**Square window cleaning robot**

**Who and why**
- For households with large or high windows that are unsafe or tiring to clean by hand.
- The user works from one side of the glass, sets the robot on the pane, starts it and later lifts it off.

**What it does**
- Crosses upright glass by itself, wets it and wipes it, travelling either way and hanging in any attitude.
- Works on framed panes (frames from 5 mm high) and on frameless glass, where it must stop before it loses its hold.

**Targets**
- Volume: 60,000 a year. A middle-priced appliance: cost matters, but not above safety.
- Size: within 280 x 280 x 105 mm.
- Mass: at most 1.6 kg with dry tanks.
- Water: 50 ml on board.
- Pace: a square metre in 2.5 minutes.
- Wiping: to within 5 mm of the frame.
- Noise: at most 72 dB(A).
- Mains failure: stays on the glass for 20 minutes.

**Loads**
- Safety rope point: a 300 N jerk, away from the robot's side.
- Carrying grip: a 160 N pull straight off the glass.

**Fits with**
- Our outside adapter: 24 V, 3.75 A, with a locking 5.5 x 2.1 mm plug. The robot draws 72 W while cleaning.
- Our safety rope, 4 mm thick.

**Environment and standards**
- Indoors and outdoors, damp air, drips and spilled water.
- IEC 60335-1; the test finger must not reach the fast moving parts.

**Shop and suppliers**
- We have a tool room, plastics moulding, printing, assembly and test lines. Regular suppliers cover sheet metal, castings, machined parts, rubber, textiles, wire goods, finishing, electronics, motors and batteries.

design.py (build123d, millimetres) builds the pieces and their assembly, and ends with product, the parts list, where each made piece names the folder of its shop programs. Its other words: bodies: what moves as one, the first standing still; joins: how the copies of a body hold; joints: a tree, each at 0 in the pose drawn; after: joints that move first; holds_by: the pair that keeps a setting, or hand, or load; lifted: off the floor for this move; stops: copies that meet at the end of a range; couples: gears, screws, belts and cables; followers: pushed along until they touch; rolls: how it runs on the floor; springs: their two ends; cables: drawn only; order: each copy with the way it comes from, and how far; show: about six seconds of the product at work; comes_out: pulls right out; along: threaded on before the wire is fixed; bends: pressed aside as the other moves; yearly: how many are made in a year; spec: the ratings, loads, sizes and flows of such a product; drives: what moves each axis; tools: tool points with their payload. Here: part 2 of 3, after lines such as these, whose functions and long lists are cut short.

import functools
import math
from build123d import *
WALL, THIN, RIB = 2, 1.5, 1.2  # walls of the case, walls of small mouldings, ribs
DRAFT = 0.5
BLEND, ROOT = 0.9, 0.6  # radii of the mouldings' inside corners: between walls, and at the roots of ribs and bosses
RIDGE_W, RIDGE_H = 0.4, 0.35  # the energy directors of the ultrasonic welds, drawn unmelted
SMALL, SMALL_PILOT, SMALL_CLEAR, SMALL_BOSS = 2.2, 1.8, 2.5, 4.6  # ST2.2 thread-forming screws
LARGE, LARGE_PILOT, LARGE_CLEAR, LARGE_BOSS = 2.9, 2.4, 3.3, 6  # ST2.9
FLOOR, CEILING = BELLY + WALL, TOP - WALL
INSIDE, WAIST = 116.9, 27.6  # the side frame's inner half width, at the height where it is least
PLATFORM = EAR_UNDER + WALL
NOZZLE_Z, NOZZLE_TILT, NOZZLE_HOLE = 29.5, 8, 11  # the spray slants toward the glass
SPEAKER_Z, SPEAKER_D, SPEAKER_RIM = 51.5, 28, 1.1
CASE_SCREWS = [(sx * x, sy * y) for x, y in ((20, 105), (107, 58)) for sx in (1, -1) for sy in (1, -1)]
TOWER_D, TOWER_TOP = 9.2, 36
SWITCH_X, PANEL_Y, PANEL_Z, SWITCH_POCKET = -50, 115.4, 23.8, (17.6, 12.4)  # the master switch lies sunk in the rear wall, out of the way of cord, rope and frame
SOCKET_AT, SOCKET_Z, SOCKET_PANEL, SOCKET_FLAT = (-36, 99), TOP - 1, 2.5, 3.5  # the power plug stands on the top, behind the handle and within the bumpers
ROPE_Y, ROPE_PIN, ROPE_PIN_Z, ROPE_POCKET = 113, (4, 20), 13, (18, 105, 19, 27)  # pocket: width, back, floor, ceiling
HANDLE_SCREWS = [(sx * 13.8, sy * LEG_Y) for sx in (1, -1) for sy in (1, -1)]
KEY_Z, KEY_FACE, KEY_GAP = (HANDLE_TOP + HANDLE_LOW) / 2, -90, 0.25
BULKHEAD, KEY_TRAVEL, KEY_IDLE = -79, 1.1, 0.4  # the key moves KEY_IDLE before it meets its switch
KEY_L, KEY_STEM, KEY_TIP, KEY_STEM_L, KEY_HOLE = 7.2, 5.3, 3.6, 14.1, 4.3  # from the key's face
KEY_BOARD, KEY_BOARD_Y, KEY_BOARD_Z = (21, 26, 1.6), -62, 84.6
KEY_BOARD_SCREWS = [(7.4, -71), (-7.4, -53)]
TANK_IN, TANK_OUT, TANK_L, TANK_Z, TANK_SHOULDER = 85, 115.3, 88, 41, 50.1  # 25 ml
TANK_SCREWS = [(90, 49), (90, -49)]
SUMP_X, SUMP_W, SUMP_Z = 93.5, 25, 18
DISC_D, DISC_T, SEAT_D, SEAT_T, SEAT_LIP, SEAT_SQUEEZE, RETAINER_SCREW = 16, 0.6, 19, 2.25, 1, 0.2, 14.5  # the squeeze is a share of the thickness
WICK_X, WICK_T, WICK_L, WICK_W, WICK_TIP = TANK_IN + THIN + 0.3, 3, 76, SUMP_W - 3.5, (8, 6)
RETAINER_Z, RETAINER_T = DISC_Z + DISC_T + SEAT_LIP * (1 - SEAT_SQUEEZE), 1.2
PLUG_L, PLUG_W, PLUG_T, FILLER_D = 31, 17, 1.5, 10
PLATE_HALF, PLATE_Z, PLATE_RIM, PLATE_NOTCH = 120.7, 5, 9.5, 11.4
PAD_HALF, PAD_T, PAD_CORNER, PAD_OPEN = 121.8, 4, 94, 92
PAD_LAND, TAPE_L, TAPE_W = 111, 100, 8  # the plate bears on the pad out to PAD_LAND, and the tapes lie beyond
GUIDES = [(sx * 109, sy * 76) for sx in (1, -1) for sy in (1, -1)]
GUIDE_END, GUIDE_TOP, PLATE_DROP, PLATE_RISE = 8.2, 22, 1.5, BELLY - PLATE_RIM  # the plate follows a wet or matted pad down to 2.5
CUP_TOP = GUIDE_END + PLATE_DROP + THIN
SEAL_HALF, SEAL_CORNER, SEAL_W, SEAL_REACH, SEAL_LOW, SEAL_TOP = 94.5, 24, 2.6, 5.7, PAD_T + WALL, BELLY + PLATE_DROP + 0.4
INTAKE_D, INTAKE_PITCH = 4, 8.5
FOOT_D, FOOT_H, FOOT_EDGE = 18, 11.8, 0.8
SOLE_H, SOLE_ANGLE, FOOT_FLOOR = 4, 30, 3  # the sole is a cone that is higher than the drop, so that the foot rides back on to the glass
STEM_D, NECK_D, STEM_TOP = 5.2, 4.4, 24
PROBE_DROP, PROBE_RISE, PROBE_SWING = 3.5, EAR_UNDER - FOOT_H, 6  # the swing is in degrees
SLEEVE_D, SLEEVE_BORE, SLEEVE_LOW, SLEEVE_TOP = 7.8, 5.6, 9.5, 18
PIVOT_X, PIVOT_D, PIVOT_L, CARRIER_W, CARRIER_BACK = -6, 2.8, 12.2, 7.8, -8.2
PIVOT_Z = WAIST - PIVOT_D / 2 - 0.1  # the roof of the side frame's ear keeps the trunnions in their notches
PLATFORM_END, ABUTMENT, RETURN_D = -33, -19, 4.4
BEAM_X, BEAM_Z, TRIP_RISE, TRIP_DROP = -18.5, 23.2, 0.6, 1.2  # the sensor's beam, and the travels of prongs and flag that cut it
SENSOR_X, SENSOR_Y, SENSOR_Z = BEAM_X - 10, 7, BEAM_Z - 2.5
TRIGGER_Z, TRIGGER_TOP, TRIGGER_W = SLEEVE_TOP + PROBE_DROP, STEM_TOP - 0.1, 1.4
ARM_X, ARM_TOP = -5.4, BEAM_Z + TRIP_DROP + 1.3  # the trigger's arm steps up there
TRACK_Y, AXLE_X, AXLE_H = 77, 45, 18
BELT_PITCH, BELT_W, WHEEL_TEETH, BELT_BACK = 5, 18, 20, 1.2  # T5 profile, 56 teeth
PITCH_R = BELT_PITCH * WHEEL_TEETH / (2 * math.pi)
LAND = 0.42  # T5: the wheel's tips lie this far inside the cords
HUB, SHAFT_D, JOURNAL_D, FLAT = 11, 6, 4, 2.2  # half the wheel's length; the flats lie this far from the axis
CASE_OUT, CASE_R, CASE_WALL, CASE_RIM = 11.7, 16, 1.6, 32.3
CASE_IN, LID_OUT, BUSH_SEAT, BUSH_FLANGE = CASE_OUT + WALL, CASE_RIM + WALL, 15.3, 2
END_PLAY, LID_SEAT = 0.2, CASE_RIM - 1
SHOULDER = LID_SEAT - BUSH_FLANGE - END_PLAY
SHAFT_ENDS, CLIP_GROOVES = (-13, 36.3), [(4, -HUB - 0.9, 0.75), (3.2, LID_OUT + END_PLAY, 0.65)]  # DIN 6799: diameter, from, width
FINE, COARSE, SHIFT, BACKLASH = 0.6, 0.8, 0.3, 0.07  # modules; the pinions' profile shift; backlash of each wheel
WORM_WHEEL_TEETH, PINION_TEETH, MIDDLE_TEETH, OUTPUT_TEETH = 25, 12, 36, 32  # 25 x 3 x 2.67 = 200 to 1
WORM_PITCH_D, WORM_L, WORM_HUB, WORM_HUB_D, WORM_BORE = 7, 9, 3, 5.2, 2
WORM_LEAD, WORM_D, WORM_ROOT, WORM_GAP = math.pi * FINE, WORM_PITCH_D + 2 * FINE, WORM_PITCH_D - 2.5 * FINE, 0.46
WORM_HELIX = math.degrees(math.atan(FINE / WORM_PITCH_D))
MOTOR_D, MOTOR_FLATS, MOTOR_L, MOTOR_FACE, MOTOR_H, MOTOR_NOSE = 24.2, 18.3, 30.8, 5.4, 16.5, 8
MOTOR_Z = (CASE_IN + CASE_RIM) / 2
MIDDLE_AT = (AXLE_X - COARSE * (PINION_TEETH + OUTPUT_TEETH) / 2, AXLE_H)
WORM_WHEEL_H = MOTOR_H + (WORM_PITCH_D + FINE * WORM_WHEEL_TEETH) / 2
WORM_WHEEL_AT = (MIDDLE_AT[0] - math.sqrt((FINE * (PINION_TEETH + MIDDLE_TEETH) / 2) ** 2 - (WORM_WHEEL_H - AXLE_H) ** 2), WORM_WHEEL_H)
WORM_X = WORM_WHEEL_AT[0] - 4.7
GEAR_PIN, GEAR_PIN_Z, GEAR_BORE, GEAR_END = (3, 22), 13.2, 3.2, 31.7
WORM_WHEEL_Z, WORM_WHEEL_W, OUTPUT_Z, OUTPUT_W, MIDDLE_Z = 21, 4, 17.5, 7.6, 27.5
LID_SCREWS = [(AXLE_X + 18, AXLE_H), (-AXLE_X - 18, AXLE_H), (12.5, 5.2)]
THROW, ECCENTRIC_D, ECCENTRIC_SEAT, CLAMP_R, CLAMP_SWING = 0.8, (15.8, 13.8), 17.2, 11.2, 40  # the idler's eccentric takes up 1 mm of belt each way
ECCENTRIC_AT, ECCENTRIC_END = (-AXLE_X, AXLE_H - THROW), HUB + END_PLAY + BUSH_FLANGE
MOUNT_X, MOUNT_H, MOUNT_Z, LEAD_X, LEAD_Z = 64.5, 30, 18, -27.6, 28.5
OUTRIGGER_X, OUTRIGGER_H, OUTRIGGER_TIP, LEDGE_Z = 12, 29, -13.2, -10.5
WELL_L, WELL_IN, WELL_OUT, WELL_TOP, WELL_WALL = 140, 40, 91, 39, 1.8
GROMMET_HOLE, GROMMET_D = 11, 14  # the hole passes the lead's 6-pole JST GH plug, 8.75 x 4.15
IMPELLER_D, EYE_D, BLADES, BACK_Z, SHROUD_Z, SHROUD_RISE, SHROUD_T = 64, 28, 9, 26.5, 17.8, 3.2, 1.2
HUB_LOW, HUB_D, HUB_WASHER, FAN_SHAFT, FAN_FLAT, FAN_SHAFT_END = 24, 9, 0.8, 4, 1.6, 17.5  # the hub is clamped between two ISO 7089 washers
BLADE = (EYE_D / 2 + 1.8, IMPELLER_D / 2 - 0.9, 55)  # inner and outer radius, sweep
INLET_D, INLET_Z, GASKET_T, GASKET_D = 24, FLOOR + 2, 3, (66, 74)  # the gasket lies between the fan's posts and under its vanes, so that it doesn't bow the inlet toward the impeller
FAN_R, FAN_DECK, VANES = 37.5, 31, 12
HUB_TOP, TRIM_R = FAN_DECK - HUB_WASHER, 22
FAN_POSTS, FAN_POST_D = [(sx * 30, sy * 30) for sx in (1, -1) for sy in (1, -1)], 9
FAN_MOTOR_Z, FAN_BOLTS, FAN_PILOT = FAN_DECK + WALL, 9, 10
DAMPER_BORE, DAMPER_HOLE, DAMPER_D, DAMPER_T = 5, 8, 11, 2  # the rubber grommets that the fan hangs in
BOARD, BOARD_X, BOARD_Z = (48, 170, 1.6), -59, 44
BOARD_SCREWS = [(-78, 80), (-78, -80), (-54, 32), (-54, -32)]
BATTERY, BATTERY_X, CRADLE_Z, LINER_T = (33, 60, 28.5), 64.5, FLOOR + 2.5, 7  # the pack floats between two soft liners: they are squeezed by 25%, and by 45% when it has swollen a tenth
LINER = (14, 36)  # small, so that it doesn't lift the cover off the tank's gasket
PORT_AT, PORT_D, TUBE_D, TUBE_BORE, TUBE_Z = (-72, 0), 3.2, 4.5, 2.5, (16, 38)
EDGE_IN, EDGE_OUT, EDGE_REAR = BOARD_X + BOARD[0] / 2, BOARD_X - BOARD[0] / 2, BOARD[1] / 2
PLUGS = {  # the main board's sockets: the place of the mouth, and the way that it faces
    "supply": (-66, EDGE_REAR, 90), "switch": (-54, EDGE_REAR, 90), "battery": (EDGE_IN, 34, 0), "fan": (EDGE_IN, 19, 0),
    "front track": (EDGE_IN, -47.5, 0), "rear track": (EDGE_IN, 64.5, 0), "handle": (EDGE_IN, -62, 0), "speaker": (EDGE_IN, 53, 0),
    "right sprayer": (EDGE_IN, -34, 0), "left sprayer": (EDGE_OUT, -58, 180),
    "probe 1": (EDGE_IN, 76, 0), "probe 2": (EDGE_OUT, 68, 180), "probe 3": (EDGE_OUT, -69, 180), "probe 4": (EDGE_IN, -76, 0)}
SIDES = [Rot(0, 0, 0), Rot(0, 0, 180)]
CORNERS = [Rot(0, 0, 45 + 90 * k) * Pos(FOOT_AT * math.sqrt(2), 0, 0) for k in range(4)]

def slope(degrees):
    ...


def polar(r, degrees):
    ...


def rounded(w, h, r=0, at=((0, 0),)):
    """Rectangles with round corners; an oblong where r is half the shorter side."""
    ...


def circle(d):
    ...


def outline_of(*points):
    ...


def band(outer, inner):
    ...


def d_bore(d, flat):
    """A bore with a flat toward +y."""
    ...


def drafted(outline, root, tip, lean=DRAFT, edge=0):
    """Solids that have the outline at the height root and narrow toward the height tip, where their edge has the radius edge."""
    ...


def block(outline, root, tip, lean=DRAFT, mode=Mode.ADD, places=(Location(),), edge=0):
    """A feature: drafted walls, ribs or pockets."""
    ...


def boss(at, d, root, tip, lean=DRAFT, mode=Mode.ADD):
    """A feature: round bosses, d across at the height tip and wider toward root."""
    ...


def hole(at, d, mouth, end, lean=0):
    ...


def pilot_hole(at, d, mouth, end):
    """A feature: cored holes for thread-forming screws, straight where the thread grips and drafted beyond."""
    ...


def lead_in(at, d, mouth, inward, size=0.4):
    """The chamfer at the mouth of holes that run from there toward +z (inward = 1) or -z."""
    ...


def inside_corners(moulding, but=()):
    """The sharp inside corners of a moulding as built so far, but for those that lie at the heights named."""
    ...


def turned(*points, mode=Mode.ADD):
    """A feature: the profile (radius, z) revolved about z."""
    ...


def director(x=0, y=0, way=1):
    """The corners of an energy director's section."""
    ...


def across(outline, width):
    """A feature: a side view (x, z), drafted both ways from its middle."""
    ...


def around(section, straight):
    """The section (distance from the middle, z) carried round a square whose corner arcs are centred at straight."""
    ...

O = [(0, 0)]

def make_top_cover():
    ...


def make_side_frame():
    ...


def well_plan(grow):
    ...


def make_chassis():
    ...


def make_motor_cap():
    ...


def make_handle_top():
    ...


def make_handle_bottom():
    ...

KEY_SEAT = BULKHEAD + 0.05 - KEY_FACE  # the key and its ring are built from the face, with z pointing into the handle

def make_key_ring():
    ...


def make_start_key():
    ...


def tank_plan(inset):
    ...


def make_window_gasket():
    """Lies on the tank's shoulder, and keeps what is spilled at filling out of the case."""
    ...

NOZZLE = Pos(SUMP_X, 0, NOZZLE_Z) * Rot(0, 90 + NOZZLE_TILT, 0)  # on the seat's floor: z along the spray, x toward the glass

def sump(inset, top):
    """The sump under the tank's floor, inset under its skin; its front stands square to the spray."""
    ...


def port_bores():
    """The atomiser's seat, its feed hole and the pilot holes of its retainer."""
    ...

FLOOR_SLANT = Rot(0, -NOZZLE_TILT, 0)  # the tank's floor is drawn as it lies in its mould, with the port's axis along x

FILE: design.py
@functools.cache
def make_tank_floor():
    with BuildPart() as port:
        boss(O, SEAT_D + 2.6, -0.5, RETAINER_Z - 0.3)
        boss([(0, RETAINER_SCREW), (0, -RETAINER_SCREW)], SMALL_BOSS, -0.5, RETAINER_Z)
    with BuildPart() as floor:
        block(tank_plan(0), TANK_Z, TANK_Z + THIN, 0)
        block(rounded(7, 14, 7, [(x, y - math.copysign(3.5, y)) for x, y in TANK_SCREWS]), TANK_Z, TANK_Z + THIN, 0)
        block(band(tank_plan(THIN + 0.1), tank_plan(THIN + 1.45)), TANK_Z + THIN, TANK_Z + THIN + 1, NOZZLE_TILT + 1)  # centres the tank for welding, and traps the flash
        block(band(tank_plan((THIN - RIDGE_W) / 2), tank_plan((THIN + RIDGE_W) / 2)), TANK_Z + THIN, TANK_Z + THIN + RIDGE_H, 26)  # energy director
        add(sump(0, TANK_Z))
        wings = outline_of((SUMP_X - 2.4, TANK_Z), *[(SUMP_X + (z - NOZZLE_Z) * slope(NOZZLE_TILT), z) for z in (TANK_Z, SUMP_Z)], (SUMP_X - 2.2, SUMP_Z))
        with BuildPart(mode=Mode.PRIVATE) as face:
            extrude(Plane.XZ * wings, amount=RETAINER_SCREW + 4, both=True)
            front = outline_of((-RETAINER_SCREW - 3, TANK_Z), (-RETAINER_SCREW - 2.7, NOZZLE_Z - 4), (-SUMP_W / 2 + 2, SUMP_Z), (SUMP_W / 2 - 2, SUMP_Z), (RETAINER_SCREW + 2.7, NOZZLE_Z - 4), (RETAINER_SCREW + 3, TANK_Z))
            extrude(Plane.YZ * front, amount=TANK_OUT, both=True, mode=Mode.INTERSECT)
        add(face.part)
        with Locations(NOZZLE):
            add(port.part)
        add(sump(THIN, TANK_Z + THIN + 1), mode=Mode.SUBTRACT)
        add(port_bores(), mode=Mode.SUBTRACT)
        hole(TANK_SCREWS, SMALL_CLEAR, TANK_Z, TANK_Z + THIN)
    return floor.part.transformed(FLOOR_SLANT.orientation)


def make_wick():
    """A T of felt that draws the water from both ends of the tank, however the robot hangs. Its x runs along the tank, its y away from the glass."""
    with BuildPart() as wick:
        with BuildSketch():
            with Locations((0, TANK_SHOULDER - THIN)):
                Rectangle(WICK_L, TANK_SHOULDER - TANK_Z - 2 * THIN - 1, align=(Align.CENTER, Align.MAX))
                Rectangle(WICK_W, TANK_SHOULDER - SUMP_Z - 2 * THIN, align=(Align.CENTER, Align.MAX))
        extrude(amount=WICK_T)
    return wick.part


def make_wick_tip():
    """Hands the water from the wick to the back of the atomiser."""
    with BuildPart() as tip:
        boss(O, WICK_TIP[0], 0, WICK_TIP[1], 0)
    return tip.part


@functools.cache
def make_atomiser_seat():
    """Holds the disc's rim softly from both sides, so that it can ring."""
    rim, front = DISC_D / 2, DISC_T + SEAT_LIP
    with BuildPart() as seat:
        turned((5, -SEAT_T), (SEAT_D / 2, -SEAT_T), (SEAT_D / 2, front), (rim - 0.7, front), (rim - 0.7, DISC_T), (rim, DISC_T), (rim, 0), (5, 0))
    return seat.part


@functools.cache
def make_atomiser_retainer():
    """A closed steel ring, which keeps the seat squeezed all round; the disc's leads come out through its opening."""
    ring, ear = SEAT_D / 2 + 1, 3.3
    lean = math.degrees(math.asin((ring - ear) / RETAINER_SCREW))
    (x0, y0), (x1, y1) = polar(ring, lean), polar(ear, lean)
    with BuildPart() as retainer:
        with BuildSketch():
            Circle(ring)
            with PolarLocations(0, 2):
                add(outline_of((x0, y0), (x1, RETAINER_SCREW + y1), (-x1, RETAINER_SCREW + y1), (-x0, y0)))
                with Locations((0, RETAINER_SCREW)):
                    Circle(ear)
        extrude(amount=RETAINER_T)
        hole(O, 12.5, 0, RETAINER_T)
        hole([(0, RETAINER_SCREW), (0, -RETAINER_SCREW)], SMALL_CLEAR, 0, RETAINER_T)
    return retainer.part


def drop(r, tip):
    """A water drop about the origin, its point toward -y."""
    with BuildSketch() as outline:
        Circle(r)
        side, down = r * math.sqrt(1 - (r / tip) ** 2), r * r / tip
        add(outline_of((-side, -down), (0, -tip), (side, -down)))
    return outline.sketch


@functools.cache
def make_filling_plug():
    under = -PLUG_T - THIN - 0.1
    with BuildPart() as plug:
        block(rounded(PLUG_W, PLUG_L, PLUG_L), -PLUG_T, 0, 0)
        fillet(plug.edges().group_by(Axis.Z)[-1], 0.4)
        r = FILLER_D / 2 + 0.3
        turned((r - 1.6, -PLUG_T), (r, -PLUG_T), (r, under), (r + 0.3, under - 0.5), (r - 0.5, under - 2), (r - 1.6, under - 2))  # the bead snaps under the wall
        block(rounded(4.6, 6.5, 2, [(0, -PLUG_L / 2 - 0.5)]), 0.1, 1.3, 0)  # pull tab
        block(rounded(4.6, 2, at=[(0, -PLUG_L / 2 + 1.75)]), -0.5, 1.3, 0)
        block(drop(3.1, 6.5), 0, 0.4, 0, places=[Pos(2.1, 0.6)])
        block(drop(2.3, 6), 0, 0.4, 0, places=[Pos(-1.9, 1)])
        hole([(-0.1, -2.9)], 0.5, 0, -PLUG_T)  # lets air in as the water is used, and is too fine to let water out
    return plug.part


# ---------------------------------------------------------------- pad

def seal_plan(grow):
    return rounded(2 * (SEAL_HALF + grow), 2 * (SEAL_HALF + grow), SEAL_CORNER + grow)


def plate_plan(inset):
    with BuildSketch() as outline:
        Rectangle(2 * (PLATE_HALF - inset), 2 * (PLATE_HALF - inset))
        with Locations(*CORNERS):
            Circle(PLATE_NOTCH + inset, mode=Mode.SUBTRACT)
        fillet(outline.vertices(), 2.6 - inset)
    return outline.sketch


INTAKE_HOLES = [(r * math.cos(a), r * math.sin(a)) for ring in range(1, 10) for r in [ring * INTAKE_PITCH]
                for a in (2 * math.pi * k / (6 * ring) for k in range(6 * ring)) if abs(r * math.sin(a)) < WELL_IN - 7]


@functools.cache
def make_pad_plate():
    face = PLATE_Z + WALL
    with BuildPart() as plate:
        block(plate_plan(0), PLATE_Z, PLATE_RIM, 1)
        block(plate_plan(1.8), PLATE_RIM, face, 1, Mode.SUBTRACT)
        block(band(seal_plan(SEAL_W / 2 + 1.1), seal_plan(-SEAL_W / 2 - 1.1)), face, face + 1.5, 0)
        block(band(seal_plan(SEAL_W / 2), seal_plan(-SEAL_W / 2)), SEAL_LOW, face + 1.5, 0, Mode.SUBTRACT)
        block(rounded(2 * SEAL_HALF - 3, RIB, at=[(0, WELL_IN - 2)]), face, PLATE_RIM - 0.5, 0, places=SIDES)
        block(band(seal_plan(PAD_LAND - SEAL_HALF), seal_plan(PAD_OPEN - SEAL_HALF)), PLATE_Z, PAD_T, 0)  # presses the pad on and seals its back
        block(well_plan(0), PLATE_Z, face, 0, Mode.SUBTRACT, SIDES)
        hole(CASE_SCREWS, 6.2, PAD_T, face)  # the case opens with the plate in place
        hole(INTAKE_HOLES, INTAKE_D, PLATE_Z, face)
        boss(O, 9, PLATE_Z, PAD_T, 2)  # a dimple takes the sprue, and makes room for the chassis's
        hole(O, 5.8, face, PAD_T + WALL - 0.1, 10)
        boss(GUIDES, 9.5, face, CUP_TOP)
        hole(GUIDES, 7, PAD_T, CUP_TOP - THIN, DRAFT)
        hole(GUIDES, SMALL_BOSS + 0.7, CUP_TOP - THIN, CUP_TOP)
    return plate.part


@functools.cache
def make_chamber_seal():
    """A lip that leans outward, so that the outside air presses it on to the chassis. It is drawn unbent, and still touches when the plate hangs on its screws."""
    root, x, w = PLATE_Z + WALL + 1.8, SEAL_HALF, SEAL_W / 2 + 0.2
    section = outline_of((x - w, SEAL_LOW), (x + w, SEAL_LOW), (x + w, root), (x + SEAL_REACH, SEAL_TOP - 0.4), (x + SEAL_REACH - 0.4, SEAL_TOP), (x, root), (x - w, root))
    with BuildPart() as seal:
        add(around(section, SEAL_HALF - SEAL_CORNER))
    return seal.part


@functools.cache
def make_hook_tape():
    with BuildPart() as tape:
        block(rounded(TAPE_L, TAPE_W), 0, PLATE_Z - PAD_T, 0)
    return tape.part


@functools.cache
def make_pad():
    with BuildPart() as pad:
        with BuildSketch() as outline:
            Rectangle(2 * PAD_HALF, 2 * PAD_HALF)
            chamfer(outline.vertices(), PAD_HALF - PAD_CORNER)
            fillet(outline.vertices(), 10)
            add(seal_plan(PAD_OPEN - SEAL_HALF), mode=Mode.SUBTRACT)
            with Locations(*GUIDES):
                Circle(4, mode=Mode.SUBTRACT)
        extrude(amount=PAD_T)
    return pad.part


# ---------------------------------------------------------------- corner probes

@functools.cache
def make_probe_foot():
    """It turns freely on its stem, and so rolls along a frame or a rubber seal."""
    rim, inner = FOOT_D / 2, FOOT_D / 2 - 1.8
    side = rim - (FOOT_H - SOLE_H) * slope(0.7)
    with BuildPart() as foot:
        with BuildSketch(Plane.XZ) as section:
            add(outline_of((0, 0), (side - SOLE_H / slope(SOLE_ANGLE), 0), (side, SOLE_H), (rim, FOOT_H), (inner, FOOT_H), (inner - 0.1, SOLE_H + 0.9), (SLEEVE_D / 2, FOOT_FLOOR), (0, FOOT_FLOOR)))
            fillet([v for v in section.vertices() if v.X >= side - 0.01 or v.X > 1 > v.Y], FOOT_EDGE)
        revolve(axis=Axis.Z)
        boss(O, STEM_D, FOOT_FLOOR, TRIGGER_Z)
        boss(O, NECK_D, TRIGGER_Z, STEM_TOP, 0)
        pilot_hole(O, SMALL_PILOT, STEM_TOP, STEM_TOP - 8)
        hole(O, 1.8, 0, STEM_TOP - 8 - THIN, DRAFT)
    return foot.part


def trigger_slot(top):
    """The room between the carrier's cheeks and prongs, which keeps the trigger in line."""
    return drafted(rounded(-BEAM_X, TRIGGER_W + 0.3, at=[(BEAM_X / 2 - 3, 0)]), SLEEVE_TOP, top, -DRAFT)


@functools.cache
def make_probe_carrier():
    """It hangs on two trunnions, high over the glass. A frame of any height swings the foot in, and the prongs rise into the sensor's beam."""
    front, low, top = -SLEEVE_D / 2 - 0.1, PLATFORM + 0.5, PIVOT_Z + 0.9
    with BuildPart() as carrier:
        across(outline_of((0, low), (0, SLEEVE_TOP), (front, SLEEVE_TOP), (front - 0.1, top), (CARRIER_BACK, top), (CARRIER_BACK, low)), CARRIER_W - 1.4)
        across(rounded(3.4, 3.6, at=[(PIVOT_X, top - 1.8)]), CARRIER_W)  # thrust pads, close to the pivot
        across(rounded(PIVOT_X - BEAM_X, 2.4, at=[((PIVOT_X + BEAM_X) / 2 - 1.5, BEAM_Z - TRIP_RISE - 1.2)]), 3.9)  # prongs
        across(rounded(3, 1.5, at=[(CARRIER_BACK - 0.5, SLEEVE_TOP - 0.75)]), 2.4)  # spigot of the return spring
        boss(O, SLEEVE_D, SLEEVE_LOW, SLEEVE_TOP, 0)
        with Locations(Pos(PIVOT_X, 0, PIVOT_Z) * Rot(90, 0, 0)):
            Cylinder(PIVOT_D / 2, PIVOT_L)
        add(trigger_slot(WAIST), mode=Mode.SUBTRACT)
        hole(O, SLEEVE_BORE, SLEEVE_LOW, SLEEVE_TOP)
        lead_in(O, SLEEVE_BORE, SLEEVE_LOW, 1, 0.2)
    return carrier.part


@functools.cache
def make_probe_trigger():
    """It rides loosely on the foot's neck, and its flag falls into the sensor's beam when the foot drops. Dark means an edge, so a dead or dirty sensor stops the robot."""
    with BuildPart() as trigger:
        boss(O, SLEEVE_D - 0.7, TRIGGER_TOP, TRIGGER_Z, 1)
        block(rounded(2.4, TRIGGER_W, at=[(ARM_X + 1.2, 0)]), TRIGGER_TOP, TRIGGER_Z, 0)
        block(rounded(1.9, TRIGGER_W, at=[(ARM_X + 0.95, 0)]), TRIGGER_TOP, ARM_TOP, 0)
        block(rounded(ARM_X - BEAM_X, TRIGGER_W, at=[((ARM_X + BEAM_X) / 2, 0)]), BEAM_Z + TRIP_DROP, ARM_TOP, 0)
        block(rounded(2.6, TRIGGER_W, at=[(BEAM_X, 0)]), BEAM_Z + TRIP_DROP, BEAM_Z + PROBE_DROP + 1, 0)
        hole(O, NECK_D + 0.2, TRIGGER_Z, TRIGGER_TOP)
    return trigger.part


# ---------------------------------------------------------------- track modules

def gear_plan(module, teeth, shift=0):
    """Involute teeth of 20 degrees with rounded roots, the first on +x."""
    pitch, involute = module * teeth / 2, lambda a: math.tan(a) - a
    base, root, tip = pitch * math.cos(math.radians(20)), pitch - (1.25 - shift) * module, pitch + (1 + shift) * module
    thick = module * (math.pi / 2 + 2 * shift * slope(20)) - BACKLASH
    half = lambda r: math.degrees(thick / 2 / pitch + involute(math.radians(20)) - involute(math.acos(min(base / r, 1))))
    blend = 0.38 * module
    foot = half(base) + math.degrees(blend / root)
    with BuildLine() as tooth:
        for side in (-1, 1):
            RadiusArc(polar(root, side * foot), polar(root + blend, side * half(base)), -side * blend * 1.05)
            Line(polar(root + blend, side * half(base)), polar(base, side * half(base)))
            ThreePointArc(*[polar(r, side * half(r)) for r in (base, (base + tip) / 2, tip)])
        Line(polar(tip, -half(tip)), polar(tip, half(tip)))
        Line(polar(root, foot), polar(root, 360 / teeth - foot))
    return Face(Wire([edge.rotate(Axis.Z, 360 * k / teeth) for k in range(teeth) for edge in tooth.edges()]))


AXLES, GEAR_AXES = [(AXLE_X, AXLE_H), (-AXLE_X, AXLE_H)], [WORM_WHEEL_AT, MIDDLE_AT]
ALONG_MOTOR = Pos(0, MOTOR_H, MOTOR_Z) * Rot(0, 90, 0)  # z along the motor's shaft


def case_plan(inset, ears=False):
    with BuildSketch() as outline:
        with Locations((0, AXLE_H)):
            SlotCenterToCenter(2 * AXLE_X, 2 * (CASE_R - inset))
        with Locations(WORM_WHEEL_AT):
            Circle(10.6 - inset)
        if ears:
            with Locations(*LID_SCREWS[:2]):
                SlotCenterToCenter(1, 5)
    return outline.sketch


def lead_notch():
    """The way of the motor's lead through the case's rim."""
    return drafted(rounded(4, 6, at=[(LEAD_X, AXLE_H + CASE_R - 1)]), CASE_RIM + 1, LEAD_Z - 1.8, 4)


@functools.cache
def make_gear_case():
    rear = MOTOR_FACE - MOTOR_L - 0.1
    with BuildPart() as seats:  # the motor's seats, open toward the lid
        for d, start, end in ((MOTOR_D + 0.1, rear + 1, MOTOR_FACE - 1), (MOTOR_NOSE + 0.1, MOTOR_FACE - 1, MOTOR_FACE + 3)):
            with BuildSketch(Plane.YZ.offset(start)):
                with Locations((MOTOR_H, MOTOR_Z)):
                    Circle(d / 2)
                    Trapezoid(d + 0.6, 6, 88.3, rotation=180, align=(Align.CENTER, Align.MAX))
            extrude(amount=end - start)
        split(bisect_by=Plane.XY.offset(CASE_IN))
    with BuildPart() as case:
        block(case_plan(0), CASE_RIM, CASE_OUT)
        shoe = AXLE_H - PITCH_R + LAND + 1.4  # backs the belt's lower run between the wheels
        block(outline_of((-22, shoe), (22, shoe), (25, shoe + 1.5), (24.2, shoe + 3.3), (21.5, shoe + 2), (-21.5, shoe + 2), (-24.2, shoe + 3.3), (-25, shoe + 1.5)), CASE_OUT, -BELT_W / 2)
        out, within, low = OUTRIGGER_X + WALL / 2, OUTRIGGER_X - WALL / 2, shoe + 1
        half = [(out, OUTRIGGER_H), (out, low), (within, low), (within, OUTRIGGER_H - WALL)]
        block(outline_of(*half, *[(-x, y) for x, y in half[::-1]]), CASE_OUT, OUTRIGGER_TIP)  # the outrigger reaches through the belt, so that the suction's load lies between two supports
        block(rounded(15, WALL, at=[(s * (MOUNT_X - 3), MOUNT_H - WALL / 2) for s in (1, -1)]), CASE_RIM, CASE_OUT)  # ears, screwed on from below
        fillet(inside_corners(case, but=[-BELT_W / 2]), BLEND)
        block(case_plan(CASE_WALL), CASE_RIM, CASE_IN, mode=Mode.SUBTRACT)
        # the motor's cradle, the boss of the lid's middle screw, and the seats of bush, eccentric and gear pins
        block(rounded(RIB + 0.2, 2 * CASE_R - 1.5, at=[(x, AXLE_H) for x in (-3, -17)]), CASE_IN, MOTOR_Z + 3)
        block(rounded(THIN + 0.1, 2 * CASE_R - 1.5, at=[(MOTOR_FACE + THIN / 2 + 0.05, AXLE_H)]), CASE_IN, MOTOR_Z + 5)
        block(rounded(RIB + 0.2, 3.8, at=[(rear - RIB / 2 - 0.1, MOTOR_H - 11.9)]), CASE_IN, MOTOR_Z + 3)
        block(rounded(RIB + 0.2, 6.8, at=[(rear - RIB / 2 - 0.1, MOTOR_H + 13.4)]), CASE_IN, MOTOR_Z + 3)
        boss(LID_SCREWS[2:], SMALL_BOSS, CASE_IN, CASE_RIM)
        bores = ((AXLES[0], 9.9, BUSH_SEAT), (ECCENTRIC_AT, ECCENTRIC_D[0] + 0.1, ECCENTRIC_SEAT - 0.1))
        pins = list(zip(GEAR_AXES, (WORM_WHEEL_Z - END_PLAY, OUTPUT_Z - END_PLAY)))
        for at, d, top in bores:
            boss([at], d + 4, CASE_IN, top)
        for at, top in pins:
            boss([at], GEAR_PIN[0] + 3, CASE_IN, top)
        fillet(inside_corners(case, but=[-BELT_W / 2, MOTOR_Z + 3, MOTOR_Z + 5]), ROOT)
        add(seats.part, mode=Mode.SUBTRACT)
        for at, d, top in bores:
            hole([at], d, CASE_OUT, top)
            lead_in([at], d, top, -1)
        for at, top in pins:
            hole([at], GEAR_PIN[0] + 0.05, top, GEAR_PIN_Z)
            lead_in([at], GEAR_PIN[0] + 0.05, top, -1, 0.3)
        block(rounded(6, 5, 5, LID_SCREWS[:2]), CASE_RIM, CASE_RIM - 7)
        pilot_hole(LID_SCREWS[2:], SMALL_PILOT, CASE_RIM, CASE_IN + 1)
        hole(LID_SCREWS[:2], SMALL_PILOT, CASE_RIM, CASE_RIM - 7)
        add(lead_notch(), mode=Mode.SUBTRACT)
        mounts = [(x, -MOUNT_Z) for x in (MOUNT_X, -MOUNT_X)]
        with BuildPart(mode=Mode.PRIVATE) as sockets:
            boss(mounts, LARGE_BOSS + 2.6, MOUNT_H - 1, MOUNT_H + 1.2, 0)
            hole(mounts, LARGE_BOSS + 0.2, MOUNT_H + 1.2, MOUNT_H, 8)
        with BuildPart(mode=Mode.PRIVATE) as holes:
            boss(mounts, LARGE_CLEAR, MOUNT_H, MOUNT_H - WALL, 0)
        with Locations(Rot(-90, 0, 0)):
            add(sockets.part)
            add(holes.part, mode=Mode.SUBTRACT)
    return case.part


@functools.cache
def make_gear_lid():
    with BuildPart() as lip:
        block(band(case_plan(CASE_WALL + 0.1), case_plan(CASE_WALL + 1.3)), CASE_RIM, CASE_RIM - 1.5, 5)
        block(rounded(2 * AXLE_X - 6, 100), CASE_IN, LID_OUT, 0, Mode.SUBTRACT)
    with BuildPart() as lid:
        block(case_plan(0, ears=True), CASE_RIM, LID_OUT, 1)
        add(lip.part)
        boss(AXLES[:1], 11.6, CASE_RIM, LID_SEAT, 0)
        hole(AXLES[:1], 7.92, LID_SEAT, LID_SEAT + 2)  # its floor takes the pull of the shaft's clip
        hole(AXLES[:1], JOURNAL_D + 0.5, LID_SEAT, LID_OUT)
        lead_in(AXLES[:1], 7.92, LID_SEAT, 1, 0.3)
        boss([ECCENTRIC_AT], ECCENTRIC_D[1] + 3.2, CASE_RIM, CASE_RIM - 2.8, 0)
        hole([ECCENTRIC_AT], ECCENTRIC_D[1] + 0.1, CASE_RIM - 2.8, LID_OUT)
        lead_in([ECCENTRIC_AT], ECCENTRIC_D[1] + 0.1, CASE_RIM - 2.8, 1)
        with BuildSketch(Plane.XY.offset(CASE_RIM)):  # the slot of the eccentric's clamp screw
            with BuildLine(mode=Mode.PRIVATE) as swing:
                CenterArc(ECCENTRIC_AT, CLAMP_R, 90 - CLAMP_SWING, 2 * CLAMP_SWING)
            SlotArc(swing.wire(), SMALL_CLEAR)
        extrude(amount=WALL, mode=Mode.SUBTRACT)
        boss(GEAR_AXES, GEAR_PIN[0] + 3, CASE_RIM, GEAR_END + END_PLAY, 0)
        boss(GEAR_AXES, GEAR_PIN[0] + 3, LID_OUT, SHAFT_ENDS[1] + 0.2)
        hole(GEAR_AXES, GEAR_PIN[0] + 0.05, GEAR_END, GEAR_PIN_Z + GEAR_PIN[1] + 0.2)
        lead_in(GEAR_AXES, GEAR_PIN[0] + 0.05, GEAR_END + END_PLAY, 1, 0.3)
        hole(LID_SCREWS, SMALL_CLEAR, CASE_RIM, LID_OUT)
        block(rounded(RIB, 9, at=[(x, MOTOR_H) for x in (-3, -17)]), CASE_RIM, CASE_IN + MOTOR_FLATS + 0.15, 0)  # bear on the motor's flat
    return lid.part


@functools.cache
def make_idler_eccentric():
    """Carries both bushes of the idler. Its screw is pushed along the lid's slot until the belt is taut, and is then tightened."""
    (wide, narrow), collar, journal, axle, clamp = ECCENTRIC_D, ECCENTRIC_SEAT + THIN, CASE_RIM - 3, [(0, THROW)], [(0, CLAMP_R)]
    with BuildPart() as eccentric:
        boss(O, wide, ECCENTRIC_SEAT, ECCENTRIC_END, 0)
        boss(O, wide + 3, ECCENTRIC_SEAT, collar, 0)
        boss(O, narrow + 0.2, collar, journal)
        boss(O, narrow, journal, CASE_RIM, 0)
        ends = eccentric.edges().group_by(Axis.Z)
        chamfer(ends[0] + ends[-1], 0.3)
        block(rounded(THIN + 0.2, CLAMP_R - narrow / 2 + 1, at=[(0, (CLAMP_R + narrow / 2 - 1) / 2)]), ECCENTRIC_SEAT, journal - 0.3)
        boss(clamp, SMALL_BOSS - 0.2, ECCENTRIC_SEAT, CASE_RIM, 0.8)
        pilot_hole(clamp, SMALL_PILOT, CASE_RIM, ECCENTRIC_SEAT + 3)
        hole(axle, 9.9, ECCENTRIC_END, ECCENTRIC_SEAT)
        hole(axle, 9.2, ECCENTRIC_SEAT, journal, 1)
        hole(axle, 7.92, journal, CASE_RIM)
        lead_in(axle, 9.9, ECCENTRIC_END, 1, 0.8)
        lead_in(axle, 7.92, CASE_RIM, -1, 0.3)
    return eccentric.part

@functools.cache
def make_worm():
    """One start, right-handed, axial module 0.6; the groove's middle lies on +x at z = 0."""
    wide = WORM_GAP / 2 + (WORM_D / 2 + 0.2 - WORM_ROOT / 2) * slope(20)
    section = Plane.XZ * outline_of((WORM_ROOT / 2, -WORM_GAP / 2), (WORM_D / 2 + 0.2, -wide), (WORM_D / 2 + 0.2, wide), (WORM_ROOT / 2, WORM_GAP / 2))
    with BuildPart() as groove:
        with BuildLine():
            Helix(WORM_LEAD, WORM_LEAD, WORM_ROOT / 2)
        sweep(section, is_frenet=True)
    with BuildPart() as worm:
        turned((WORM_BORE / 2, 0), (WORM_D / 2, 0), (WORM_D / 2, WORM_L - 0.5), (WORM_D / 2 - 0.5, WORM_L), (WORM_BORE / 2, WORM_L))
        for k in range(-1, math.ceil(WORM_L / WORM_LEAD) + 1):
            with Locations((0, 0, k * WORM_LEAD)):
                add(groove.part, mode=Mode.SUBTRACT)
        turned((WORM_BORE / 2, -WORM_HUB), (WORM_HUB_D / 2, -WORM_HUB), (WORM_HUB_D / 2, 0), (WORM_BORE / 2, 0))
    return worm.part


@functools.cache
def make_worm_wheel():
    """Its teeth are helical, right-handed, at the worm's lead angle."""
    twist = math.degrees(WORM_WHEEL_W * slope(WORM_HELIX) / (FINE * WORM_WHEEL_TEETH / 2))
    teeth = Pos(0, 0, WORM_WHEEL_Z) * Rot(0, 0, -twist / 2) * gear_plan(FINE, WORM_WHEEL_TEETH)
    with BuildPart() as wheel:
        add(Solid.extrude_linear_with_rotation(teeth, (0, 0, WORM_WHEEL_Z), (0, 0, WORM_WHEEL_W), twist))
        block(gear_plan(FINE, PINION_TEETH, SHIFT), WORM_WHEEL_Z + WORM_WHEEL_W, GEAR_END, 0)
        block(band(circle(10.6), circle(6.2)), WORM_WHEEL_Z, WORM_WHEEL_Z + 2.2, 2, Mode.SUBTRACT)
        hole(O, GEAR_BORE, WORM_WHEEL_Z, GEAR_END)
    return wheel.part


@functools.cache
def make_middle_gear():
    neck = OUTPUT_Z + OUTPUT_W + END_PLAY
    with BuildPart() as gear:
        block(gear_plan(FINE, MIDDLE_TEETH, -SHIFT), MIDDLE_Z, GEAR_END, 0)
        boss(O, COARSE * (PINION_TEETH + 2 + 2 * SHIFT) + 0.1, MIDDLE_Z, neck, 3)
        block(gear_plan(COARSE, PINION_TEETH, SHIFT), OUTPUT_Z, neck, 0)
        hole(O, 16.4, GEAR_END, MIDDLE_Z + 1.8, 2)
        hole(O, 8.6, MIDDLE_Z + 1.8, neck + THIN, 2)
        boss(O, GEAR_BORE + 3, neck + THIN, GEAR_END)
        hole(O, GEAR_BORE, OUTPUT_Z, GEAR_END)
    return gear.part


@functools.cache
def make_output_gear():
    middle = OUTPUT_Z + OUTPUT_W / 2
    with BuildPart() as gear:
        block(gear_plan(COARSE, OUTPUT_TEETH, -SHIFT), OUTPUT_Z, OUTPUT_Z + OUTPUT_W, 0)
        for side in (1, -1):
            hole(O, 19, middle + side * OUTPUT_W / 2, middle + side * 1.1, 1)
        boss(O, SHAFT_D + 3.8, middle, OUTPUT_Z)
        boss(O, SHAFT_D + 3.7, middle, SHOULDER)
        block(d_bore(SHAFT_D + 0.05, FLAT + 0.05), OUTPUT_Z, SHOULDER, 0, Mode.SUBTRACT)
        lead_in(O, SHAFT_D + 0.05, OUTPUT_Z, 1, 0.3)
    return gear.part


SHAFT_R, JOURNAL_R, SHAFT_CHAMFER = SHAFT_D / 2 - 0.015, JOURNAL_D / 2 - 0.015, 0.4
SHAFT_FLATS = [(SHAFT_ENDS[0], HUB), (OUTPUT_Z, SHOULDER)]


@functools.cache
def make_wheel_shaft():
    (start, end), c = SHAFT_ENDS, SHAFT_CHAMFER
    with BuildPart() as shaft:
        turned((0, start), (SHAFT_R - c, start), (SHAFT_R, start + c), (SHAFT_R, SHOULDER), (JOURNAL_R, SHOULDER), (JOURNAL_R, end - c), (JOURNAL_R - c, end), (0, end))
        for d, z, width in CLIP_GROOVES:
            block(band(circle(10), circle(d)), z, z + width, 0, Mode.SUBTRACT)
        for low, high in SHAFT_FLATS:
            block(rounded(10, 2, at=[(0, FLAT + 1)]), low, high, 0, Mode.SUBTRACT)
    return shaft.part


@functools.cache
def make_track_wheel_half():
    """Half a T5 pulley with its flange: two of them, face to face on one flat, hold the belt against the side force of a turn."""
    tip, flange = PITCH_R - LAND, BELT_W / 2 + 0.5
    with BuildSketch() as toothed:
        Circle(tip)
        with PolarLocations(tip, WHEEL_TEETH):
            Polygon((0.3, -1.7), (0.3, 1.7), (-1.4, 0.95), (-1.4, -0.95), align=None, mode=Mode.SUBTRACT)
    with BuildPart() as gaps:
        boss(O, 2 * tip + 5, 0, flange, 0)
        block(toothed.sketch, flange, 0, mode=Mode.SUBTRACT)
    with BuildPart() as wheel:
        boss(O, 2 * tip + 3.2, 0, HUB - 0.1, 0)
        hole(O, 2 * tip - 6.8, HUB, WALL, DRAFT)
        boss(O, SHAFT_D + 4, WALL, HUB)
        block(rounded(8.4, THIN, at=[(8.6, 0)]), 1, 8, places=[Rot(0, 0, 60 * k) for k in range(6)])
        fillet(inside_corners(wheel, but=[8]), BLEND)
        add(gaps.part, mode=Mode.SUBTRACT)
        block(d_bore(SHAFT_D + 0.05, FLAT + 0.05), 0, HUB, 0, Mode.SUBTRACT)
        for mouth, inward in ((0, 1), (HUB, -1)):
            lead_in(O, SHAFT_D + 0.05, mouth, inward, 0.3)
    return wheel.part


def along_belt(s):
    """The place that lies s along the cords from the top of the drive wheel; its y points outward."""
    half = 2 * AXLE_X + math.pi * PITCH_R
    turn, s = Rot(0, 0, 180 * (s // half)), s % half
    if s < 2 * AXLE_X:
        return turn * Pos(AXLE_X - s, PITCH_R)
    return turn * Pos(-AXLE_X, 0) * Rot(0, 0, math.degrees((s - 2 * AXLE_X) / PITCH_R)) * Pos(0, PITCH_R)


@functools.cache
def make_track_belt():
    teeth = WHEEL_TEETH + round(4 * AXLE_X / BELT_PITCH)
    with BuildPart() as belt:
        with BuildSketch():
            SlotCenterToCenter(2 * AXLE_X, 2 * (PITCH_R + BELT_BACK))
            SlotCenterToCenter(2 * AXLE_X, 2 * (PITCH_R - LAND), mode=Mode.SUBTRACT)
            with Locations(*[along_belt(k * BELT_PITCH) for k in range(teeth)]):
                Polygon((-1.45, 0), (-0.85, -LAND - 1.2), (0.85, -LAND - 1.2), (1.45, 0), align=None)  # T5 tooth
                Polygon((-1.9, 0.5), (1.9, 0.5), (1.6, AXLE_H - PITCH_R), (-1.6, AXLE_H - PITCH_R), align=None)  # cross rib of the tread
        extrude(amount=BELT_W / 2, both=True)
    return belt.part


# ---------------------------------------------------------------- fan

def vane_line(inner, outer, sweep_angle):
    """The middle of a curved blade between two radii."""
    return Edge.make_three_point_arc(polar(inner, 0), polar((inner + outer) / 2, sweep_angle * 0.56), polar(outer, sweep_angle))


def vane_plan(inner, outer, sweep_angle, thick):
    with BuildSketch() as outline:
        SlotArc(Wire([vane_line(inner, outer, sweep_angle)]), thick)
    return outline.sketch


def shroud_profile(lift):
    return (EYE_D / 2, SHROUD_Z + lift), (IMPELLER_D / 2, SHROUD_Z + SHROUD_RISE + lift)


def blade_director():
    """An energy director that follows a blade's edge up the shroud's cone."""
    middle, ((eye, low), (rim, high)) = vane_line(*BLADE), shroud_profile(SHROUD_T + 0.05)
    stations = [(middle @ (k / 6), middle % (k / 6)) for k in range(7)]
    with BuildPart() as ridge:
        loft([Plane(at + Vector(0, 0, low + (high - low) * (at.length - eye) / (rim - eye)), along.rotate(Axis.Z, 90), along) * outline_of(*director(way=-1)) for at, along in stations])
    return ridge.part


@functools.cache
def make_impeller():
    """Once it is welded and on the motor's shaft, the rotor is spun and balanced to G6.3 by notching the ring on its back."""
    with BuildPart() as impeller:
        boss(O, IMPELLER_D + 2, BACK_Z, BACK_Z + THIN, 0)
        block(vane_plan(*BLADE, THIN), BACK_Z, SHROUD_Z, 1, places=[Rot(0, 0, 360 * k / BLADES) for k in range(BLADES)])
        boss(O, HUB_D, BACK_Z, HUB_LOW, 3)
        boss(O, HUB_D, BACK_Z, HUB_TOP)
        block(band(circle(2 * TRIM_R + 1.8), circle(2 * TRIM_R - 1.8)), BACK_Z + THIN, HUB_TOP, 1)
        fillet(inside_corners(impeller), THIN / 2)
        turned(*shroud_profile(SHROUD_T), (IMPELLER_D / 2, HUB_TOP), (IMPELLER_D, HUB_TOP), (IMPELLER_D, 0), (EYE_D / 2, 0), mode=Mode.SUBTRACT)
        with PolarLocations(0, BLADES):
            add(blade_director())
        block(d_bore(FAN_SHAFT + 0.02, FAN_FLAT + 0.02), HUB_LOW, HUB_TOP, 0, Mode.SUBTRACT)
        lead_in(O, FAN_SHAFT + 0.02, HUB_TOP, -1, 0.3)
    return impeller.part


@functools.cache
def make_impeller_shroud():
    with BuildPart() as shroud:
        turned(*shroud_profile(0), *shroud_profile(SHROUD_T)[::-1])
        block(band(circle(EYE_D + 2.3), circle(EYE_D)), SHROUD_Z + 0.5, SHROUD_Z + SHROUD_T + 0.9, 0)  # centres it between the blades' tips
        block(band(circle(EYE_D + 3.6), circle(EYE_D)), SHROUD_Z + 0.5, SHROUD_Z, 0)  # a flat land for the gates
    return shroud.part


def fan_plan():
    with BuildSketch() as outline:
        Circle(FAN_R)
        for x, y in FAN_POSTS:
            SlotCenterPoint((0.9 * x, 0.9 * y), (x, y), DAMPER_D + 2)
    return outline.sketch


@functools.cache
def make_fan_inlet():
    with BuildPart() as inlet:
        block(fan_plan(), INLET_Z, INLET_Z + THIN, 0)
        boss(O, EYE_D - 1.2, INLET_Z + THIN, SHROUD_Z + 1.8, 1)
        hole(O, INLET_D, INLET_Z, SHROUD_Z + 1.8, 1)
        lead_in(O, INLET_D, INLET_Z, 1, 0.9)
        hole(FAN_POSTS, FAN_POST_D + 0.7, INLET_Z, INLET_Z + THIN)
    return inlet.part


MOTOR_BOLTS = [polar(FAN_BOLTS, 120 * k) for k in range(3)]


@functools.cache
def make_fan_housing():
    with BuildPart() as housing:
        block(fan_plan(), FAN_DECK, FAN_MOTOR_Z, 1)
        block(band(circle(IMPELLER_D + 5), circle(IMPELLER_D + 2.2)), FAN_DECK, BACK_Z, 1)
        block(vane_plan(IMPELLER_D / 2 + 2.1, FAN_R - 1.2, -14, THIN + 0.2), FAN_DECK, INLET_Z + THIN, 1, places=[Rot(0, 0, 360 * k / VANES + 14) for k in range(VANES)])  # guide vanes
        hole(FAN_POSTS, DAMPER_HOLE, FAN_DECK, FAN_MOTOR_Z)
        hole(MOTOR_BOLTS, LARGE_CLEAR, FAN_DECK, FAN_MOTOR_Z)
        hole(O, FAN_PILOT + 0.1, FAN_DECK, FAN_MOTOR_Z)
        lead_in(O, FAN_PILOT + 0.1, FAN_MOTOR_Z, -1)
    return housing.part


@functools.cache
def make_fan_gasket():
    with BuildPart() as gasket:
        block(band(circle(GASKET_D[1]), circle(GASKET_D[0])), 0, GASKET_T, 0)
    return gasket.part


# ---------------------------------------------------------------- boards, springs and soft pieces

def board(size, holes, pegs=()):
    with BuildPart() as laminate:
        block(rounded(size[0], size[1], 2), 0, size[2], 0)
        hole(holes, 2.4, 0, size[2])
        if pegs:
            hole(pegs, 3, 0, size[2])  # for the pegs of the Micro-Fit sockets
    return laminate.part


def make_main_board():
    pegs = [(PLUGS["supply"][0], EDGE_REAR - 4.6), *[(EDGE_IN - 4.6, PLUGS["fan"][1] + s * 2.35) for s in (1, -1)]]
    return board(BOARD, *[[(x - BOARD_X, y) for x, y in holes] for holes in (BOARD_SCREWS, pegs)])


def make_key_board():
    return board(KEY_BOARD, [(x, y - KEY_BOARD_Y) for x, y in KEY_BOARD_SCREWS])


def make_battery_liner():
    with BuildPart() as liner:
        block(rounded(*LINER, 2), 0, LINER_T, 0)
    return liner.part


def tube(outer, inner, length):
    with BuildPart() as piece:
        boss(O, outer, 0, length, 0)
        hole(O, inner, 0, length)
    return piece.part


def make_vacuum_tube():
    return tube(TUBE_D, TUBE_BORE, TUBE_Z[1] - TUBE_Z[0])


SPRINGS = {  # wire, outer diameter, active coils, free and fitted length
    # Plate and feet push with 4 N together, a third of the robot's weight, so that the belts bear before the fan has started; the suction then presses the pad on
    "plate": (0.4, 6.8, 10, 18, GUIDE_TOP - CUP_TOP),
    "probe": (0.35, 6.8, 6, 12, SLEEVE_LOW - FOOT_FLOOR),
    "return": (0.4, RETURN_D, 8, 15.5, CARRIER_BACK - ABUTMENT),
    "key": (0.5, 6.7, 5, 14, KEY_SEAT - THIN)}


def coil(name):
    wire, outer, _, _, fitted = SPRINGS[name]
    return tube(outer, outer - 2 * wire, fitted)


def make_plate_spring():
    return coil("plate")


def make_probe_spring():
    return coil("probe")


def make_return_spring():
    return coil("return")


def make_key_spring():
    return coil("key")


# ---------------------------------------------------------------- bought parts

def screw(d, length, head, high, washer=0, point=0.8):
    """A pan head with a cross recess, on a fixed washer if one is given."""
    with BuildPart() as piece:
        turned((0, -length), (d / 2 * (1 - point), -length), (d / 2, -length + point * d), (d / 2, 0), (head / 2, 0), (head / 2, 0.55 * high), (head / 3, high), (0, high))
        if washer:
            boss(O, washer, 0, 0.6, 0)
        block(rounded(0.9 * d, 0.2 * d), high, 0.4 * high, 0, Mode.SUBTRACT, [Rot(0, 0, 0), Rot(0, 0, 90)])
    return piece.part


def nut(d, flats, high):
    with BuildPart() as piece:
        with BuildSketch():
            RegularPolygon(flats / 2, 6, major_radius=False)
            Circle(d / 2, mode=Mode.SUBTRACT)
        extrude(amount=high)
    return piece.part


def lock_nut(d, flats, high):
    with BuildPart() as piece:
        add(nut(d, flats, 0.8 * d))
        turned((d / 2, 0.8 * d), (flats / 2 - 0.2, 0.8 * d), (flats / 2 - 0.7, high), (d / 2, high))
    return piece.part


def dowel(d, length):
    with BuildPart() as piece:
        boss(O, d, 0, length, 0)
        chamfer(piece.edges().filter_by(GeomType.CIRCLE), 0.3)
    return piece.part


def e_clip(groove, outer, thick):
    with BuildPart() as piece:
        with BuildSketch():
            Circle(outer / 2)
            Circle(groove / 2, mode=Mode.SUBTRACT)
            Rectangle(outer, 0.8 * groove, align=(Align.MIN, Align.CENTER), mode=Mode.SUBTRACT)
        extrude(amount=thick)
    return piece.part


def flanged_bush(bore, outer, length, flange):
    with BuildPart() as piece:
        turned((bore / 2, BUSH_FLANGE - length), (outer / 2 - 0.3, BUSH_FLANGE - length), (outer / 2, BUSH_FLANGE - length + 0.3), (outer / 2, 0), (flange / 2, 0), (flange / 2, BUSH_FLANGE), (bore / 2, BUSH_FLANGE))
    return piece.part


def grommet(bore, hole_d, outer, panel, flange):
    """Its groove lies from z = 0 to the panel's thickness."""
    r, top = outer / 2, panel + flange
    with BuildPart() as piece:
        turned((bore / 2, top), (r - 0.5, top), (r, panel), (hole_d / 2, panel), (hole_d / 2, 0), (r, 0), (r - 0.5, -flange), (bore / 2, -flange))
    return piece.part


def make_track_motor():
    """A flat 280 can with a two-channel Hall board behind it; its front lies on z = 0."""
    with BuildPart() as motor:
        with BuildSketch():
            Circle(MOTOR_D / 2)
            Rectangle(MOTOR_FLATS, MOTOR_D, mode=Mode.INTERSECT)
        extrude(amount=-MOTOR_L)
        fillet(motor.edges().group_by(Axis.Z)[-1], 0.8)
        boss(O, MOTOR_NOSE, 0, 2, 0)
        boss([(0, 7), (0, -7)], 2, -MOTOR_L, -MOTOR_L - 1.6, 0)
        block(rounded(17, 19, 2), -MOTOR_L - 1.6, -MOTOR_L - 2.8, 0)
        block(rounded(3, 1.5, at=[(4.5, 7.5), (-4.5, -7.5)]), -MOTOR_L - 2.8, -MOTOR_L - 6, 0)
        hole(O, 2.06, 2, -MOTOR_L - 3)
    return motor.part


def make_track_motor_shaft():
    with BuildPart() as shaft:
        boss(O, WORM_BORE, -MOTOR_L - 6, WORM_X + WORM_L - MOTOR_FACE, 0)
        boss(O, WORM_BORE + 0.03, WORM_X - MOTOR_FACE, WORM_X + WORM_L - MOTOR_FACE - 1, 0)  # knurled where the worm is pressed on
        boss(O, 12, -MOTOR_L - 6, -MOTOR_L - 3.5, 0)  # the encoder's magnet
    return shaft.part


def make_fan_motor_base():
    """The fan motor's mounting face lies on z = 0."""
    with BuildPart() as base:
        turned((3, -1.5), (FAN_PILOT / 2, -1.5), (FAN_PILOT / 2, 0), (13, 0), (13, 4), (6, 4), (6, 19), (5, 19), (5, 15), (4, 15), (4, 5), (5, 5), (5, 1), (3, 1))
        hole(MOTOR_BOLTS, 3, 0, 4)
    return base.part


def make_fan_motor_bearing():
    return tube(10, 5.02, 4)


def make_fan_motor_driver():
    with BuildPart() as driver:
        block(band(circle(34), circle(12)), 4, 5.2, 0)
        block(rounded(3, 5, at=[(12.5, 0)]), 5.2, 6.4, 0, places=[Rot(0, 0, 60 * k) for k in range(6)])
    return driver.part


def make_fan_motor_windings():
    with BuildPart() as windings:
        block(band(circle(15), circle(12)), 9, 18, 0)
        block(rounded(4.5, 4, 0.8, [(9.1, 0)]), 7.8, 19.2, 0, places=[Rot(0, 0, 40 * k) for k in range(9)])
        block(rounded(1.2, 6, at=[(11.2, 0)]), 9, 18, 0, places=[Rot(0, 0, 40 * k) for k in range(9)])
    return windings.part


def make_fan_motor_rotor():
    with BuildPart() as rotor:
        turned((0, -2), (2.5, -2), (2.5, 19.2), (4, 19.2), (4, 21), (12.5, 21), (12.5, 8), (15, 8), (15, 21.5), (13.5, 23), (0, 23))
        block(d_bore(FAN_SHAFT, FAN_FLAT), -2, FAN_SHAFT_END - FAN_MOTOR_Z, 0)
        hole([polar(8.5, 60 * k) for k in range(6)], 4, 21, 23)
    return rotor.part


def make_atomiser():
    with BuildPart() as disc:
        turned((0, 0), (DISC_D / 2, 0), (DISC_D / 2, DISC_T), (4, DISC_T), (4, 0.3), (0, 0.3))  # a piezo ring round a perforated steel foil
    return disc.part


def make_corner_sensor():
    """A slotted light barrier that lies flat, its fork toward the foot."""
    with BuildPart() as sensor:
        block(rounded(7.5, 2 * SENSOR_Y + 5, 1, [(SENSOR_X - 0.25, 0)]), 0, 2, 0)
        block(rounded(9.5, 13.4, at=[(BEAM_X - 2.75, 0)]), 0, 5, 0)
        block(rounded(8, 4.6, at=[(SENSOR_X, 0)]), 2, 5, 0)
        block(rounded(8, 5, at=[(BEAM_X, 0)]), 0, 5, 0, Mode.SUBTRACT)
        hole([(SENSOR_X, SENSOR_Y), (SENSOR_X, -SENSOR_Y)], SMALL_CLEAR, 0, 5)
    return sensor.part


def make_battery():
    with BuildPart() as pack:
        block(rounded(BATTERY[0], BATTERY[1], 2), 0, BATTERY[2], 0)
        fillet(pack.edges().group_by(Axis.Z)[-1], 1)
    return pack.part


def make_vacuum_sensor():
    with BuildPart() as sensor:
        block(rounded(7, 7, 0.5), 0, -3.5, 0)
        boss(O, PORT_D, -3.5, -11, 0)
        hole(O, 1.2, -11, -2)
    return sensor.part


def make_grille_film():
    """Keeps water out of the speaker's grille; its adhesive rim lies round the slots."""
    with BuildPart() as film:
        boss(O, 24, 0, -0.3, 0)
    return film.part


def make_speaker():
    with BuildPart() as basket:
        turned((0, -5), (6.75, -5), (6.75, -3.1), (11.4, -3.1), (11.7, -SPEAKER_RIM), (SPEAKER_D / 2, -SPEAKER_RIM), (SPEAKER_D / 2, 0), (12, 0), (12, -0.4), (9.2, -0.4), (4.9, -1.7), (0, -0.6))
        block(rounded(5, 3.6, at=[(0, -8.9)]), -3.1, -3.7, 0)
    return basket.part


def make_power_socket():
    """For a 5.5 x 2.1 barrel plug, whose locking ring screws on to the collar."""
    with BuildPart() as socket:
        turned((0, 2), (1, 2), (1, -6), (3, -6), (3, 5.5), (4, 5.5), (4, 1.5), (5.4, 1.5), (5.4, 0), (4, 0), (4, -8), (3.25, -8), (3.25, -9), (0, -9))
        block(rounded(8, 1, at=[(0, SOCKET_FLAT + 0.5)]), 0, -8, 0, Mode.SUBTRACT)
        block(rounded(0.5, 2.2, at=[(2, 0), (-2, 0)]), -9, -13, 0)
    return socket.part


ROCKER_PIVOT, ROCKER_TILT = 0.75, 11


def make_master_switch():
    with BuildPart() as housing:
        block(rounded(15, 10.5, 1), 0, 1.5, 0)
        block(rounded(13.2, 8.2), 0, -10.5, 0)
        extrude(Plane.XZ * outline_of((-6.5, -1.7), (6.5, -1.7), (7.2, -2.3), (6.5, -6.8), (-6.5, -6.8), (-7.2, -2.3)), amount=1.9, both=True)  # snap wedges
        block(rounded(11.2, 6.8), -4, 2, 0, Mode.SUBTRACT)
        with Locations(Pos(0, 0, ROCKER_PIVOT) * Rot(90, 0, 0)):
            Cylinder(0.65, 7.7, mode=Mode.SUBTRACT)
        block(rounded(0.8, 2.8, at=[(0, 0), (5, 0)]), -10.5, -16.5, 0)
    return housing.part


def make_master_rocker():
    r = 5.45
    with BuildPart() as rocker:
        with BuildSketch(Plane.XZ):
            Circle(r)
            add(outline_of((0, 1.05), (-r, 1.05 + r * slope(ROCKER_TILT)), (-r, -2), (r, -2), (r, 1.05 + r * slope(ROCKER_TILT))), mode=Mode.INTERSECT)
        extrude(amount=3.25, both=True)
        with Locations(Rot(90, 0, 0)):
            Cylinder(0.6, 7.6)
    return rocker.part


PLUNGER = KEY_STEM_L + KEY_IDLE


def make_start_switch():
    """An upright tact switch, in the key's frame, whose y points down."""
    front = PLUNGER + 1.6
    with BuildPart() as body:
        block(rounded(7, 2 * (KEY_Z - KEY_BOARD_Z - KEY_BOARD[2])), front, front + 3.6, 0)
        hole(O, 3.6, front, front + 1.5 + KEY_TRAVEL - KEY_IDLE)
    return body.part


def make_start_switch_plunger():
    with BuildPart() as plunger:
        boss(O, 3.5, PLUNGER, PLUNGER + 3.1, 0)
    return plunger.part


# ---------------------------------------------------------------- places

def meshing(angle, teeth, other_teeth, toward):
    """The turn of a wheel that lies in the direction toward from another, which is turned by angle."""
    return toward + 180 + 180 / other_teeth - (angle - toward) * teeth / other_teeth


MIDDLE_TURN = meshing(0, OUTPUT_TEETH, PINION_TEETH, 180)
WORM_WHEEL_TURN = meshing(MIDDLE_TURN, MIDDLE_TEETH, PINION_TEETH, math.degrees(math.atan2(WORM_WHEEL_H - AXLE_H, WORM_WHEEL_AT[0] - MIDDLE_AT[0])))
WORM_TURN = 90 - 360 * (WORM_WHEEL_AT[0] - WORM_X) / WORM_LEAD - (WORM_WHEEL_TURN + 90) * WORM_WHEEL_TEETH
KEY = Pos(0, KEY_FACE, KEY_Z) * Rot(-90, 0, 0)
FAN_MOTOR = Pos(0, 0, FAN_MOTOR_Z)
SOCKET, SWITCH = Pos(*SOCKET_AT, SOCKET_Z), Pos(SWITCH_X, PANEL_Y, PANEL_Z) * Rot(-90, 0, 0)
UNDER = Rot(180, 0, 0)

if __name__ == "__main__":
    small, large, long = screw(SMALL, 6.5, 4.2, 1.83), screw(LARGE, 8, 5.5, 2.41), screw(LARGE, 38, 5.5, 2.41)
    washered, wide, machine = screw(SMALL, 5, 4.2, 1.9, washer=6.5), screw(SMALL, 6.5, 4.2, 1.9, washer=9), screw(3, 5, 5.6, 2.4, point=0.12)
    lead_grommet, damper, hub_washer = grommet(3, GROMMET_HOLE, GROMMET_D, 1.5, 1.5), grommet(DAMPER_BORE, DAMPER_HOLE, DAMPER_D, WALL, DAMPER_T), tube(HUB_D, 4.3, HUB_WASHER)
    outer_bush, inner_bush, gear_pin = flanged_bush(SHAFT_D, 10, 6, 14), flanged_bush(JOURNAL_D, 8, 4, 12), dowel(*GEAR_PIN)
    wheel_clip, shaft_clip = e_clip(4, 9, 0.7), e_clip(3.2, 7, 0.6)
    motor, motor_shaft, sensor, atomiser, bearing = make_track_motor(), make_track_motor_shaft(), make_corner_sensor(), make_atomiser(), make_fan_motor_bearing()
    plate_spring, probe_spring, return_spring = make_plate_spring(), make_probe_spring(), make_return_spring()
    window_gasket, liner = make_window_gasket(), make_battery_liner()
    assembly = Compound(children=[
        Location() * make_chassis(),  # Chassis-1
        Location() * make_side_frame(),  # Side frame-1
        Location() * make_top_cover(),  # Top cover-1
        Location() * make_motor_cap(),  # Motor cap-1
        *[Pos(x, y, TOWER_TOP - 1 - WALL) * UNDER * large for x, y in CASE_SCREWS],  # Case screw
        Pos(0, ROPE_Y, ROPE_PIN_Z) * dowel(*ROPE_PIN),  # Rope pin-1
        Location() * make_handle_top(),  # Handle top-1
        Location() * make_handle_bottom(),  # Handle bottom-1
        *[Pos(x, y, CEILING) * UNDER * long for x, y in HANDLE_SCREWS],  # Handle screw
        KEY * make_key_ring(),  # Key ring-1
        KEY * make_start_key(),  # Start key-1
        KEY * Pos(0, 0, THIN) * make_key_spring(),  # Key spring-1
        KEY * make_start_switch(),  # Start switch-1
        KEY * make_start_switch_plunger(),  # Start switch plunger-1
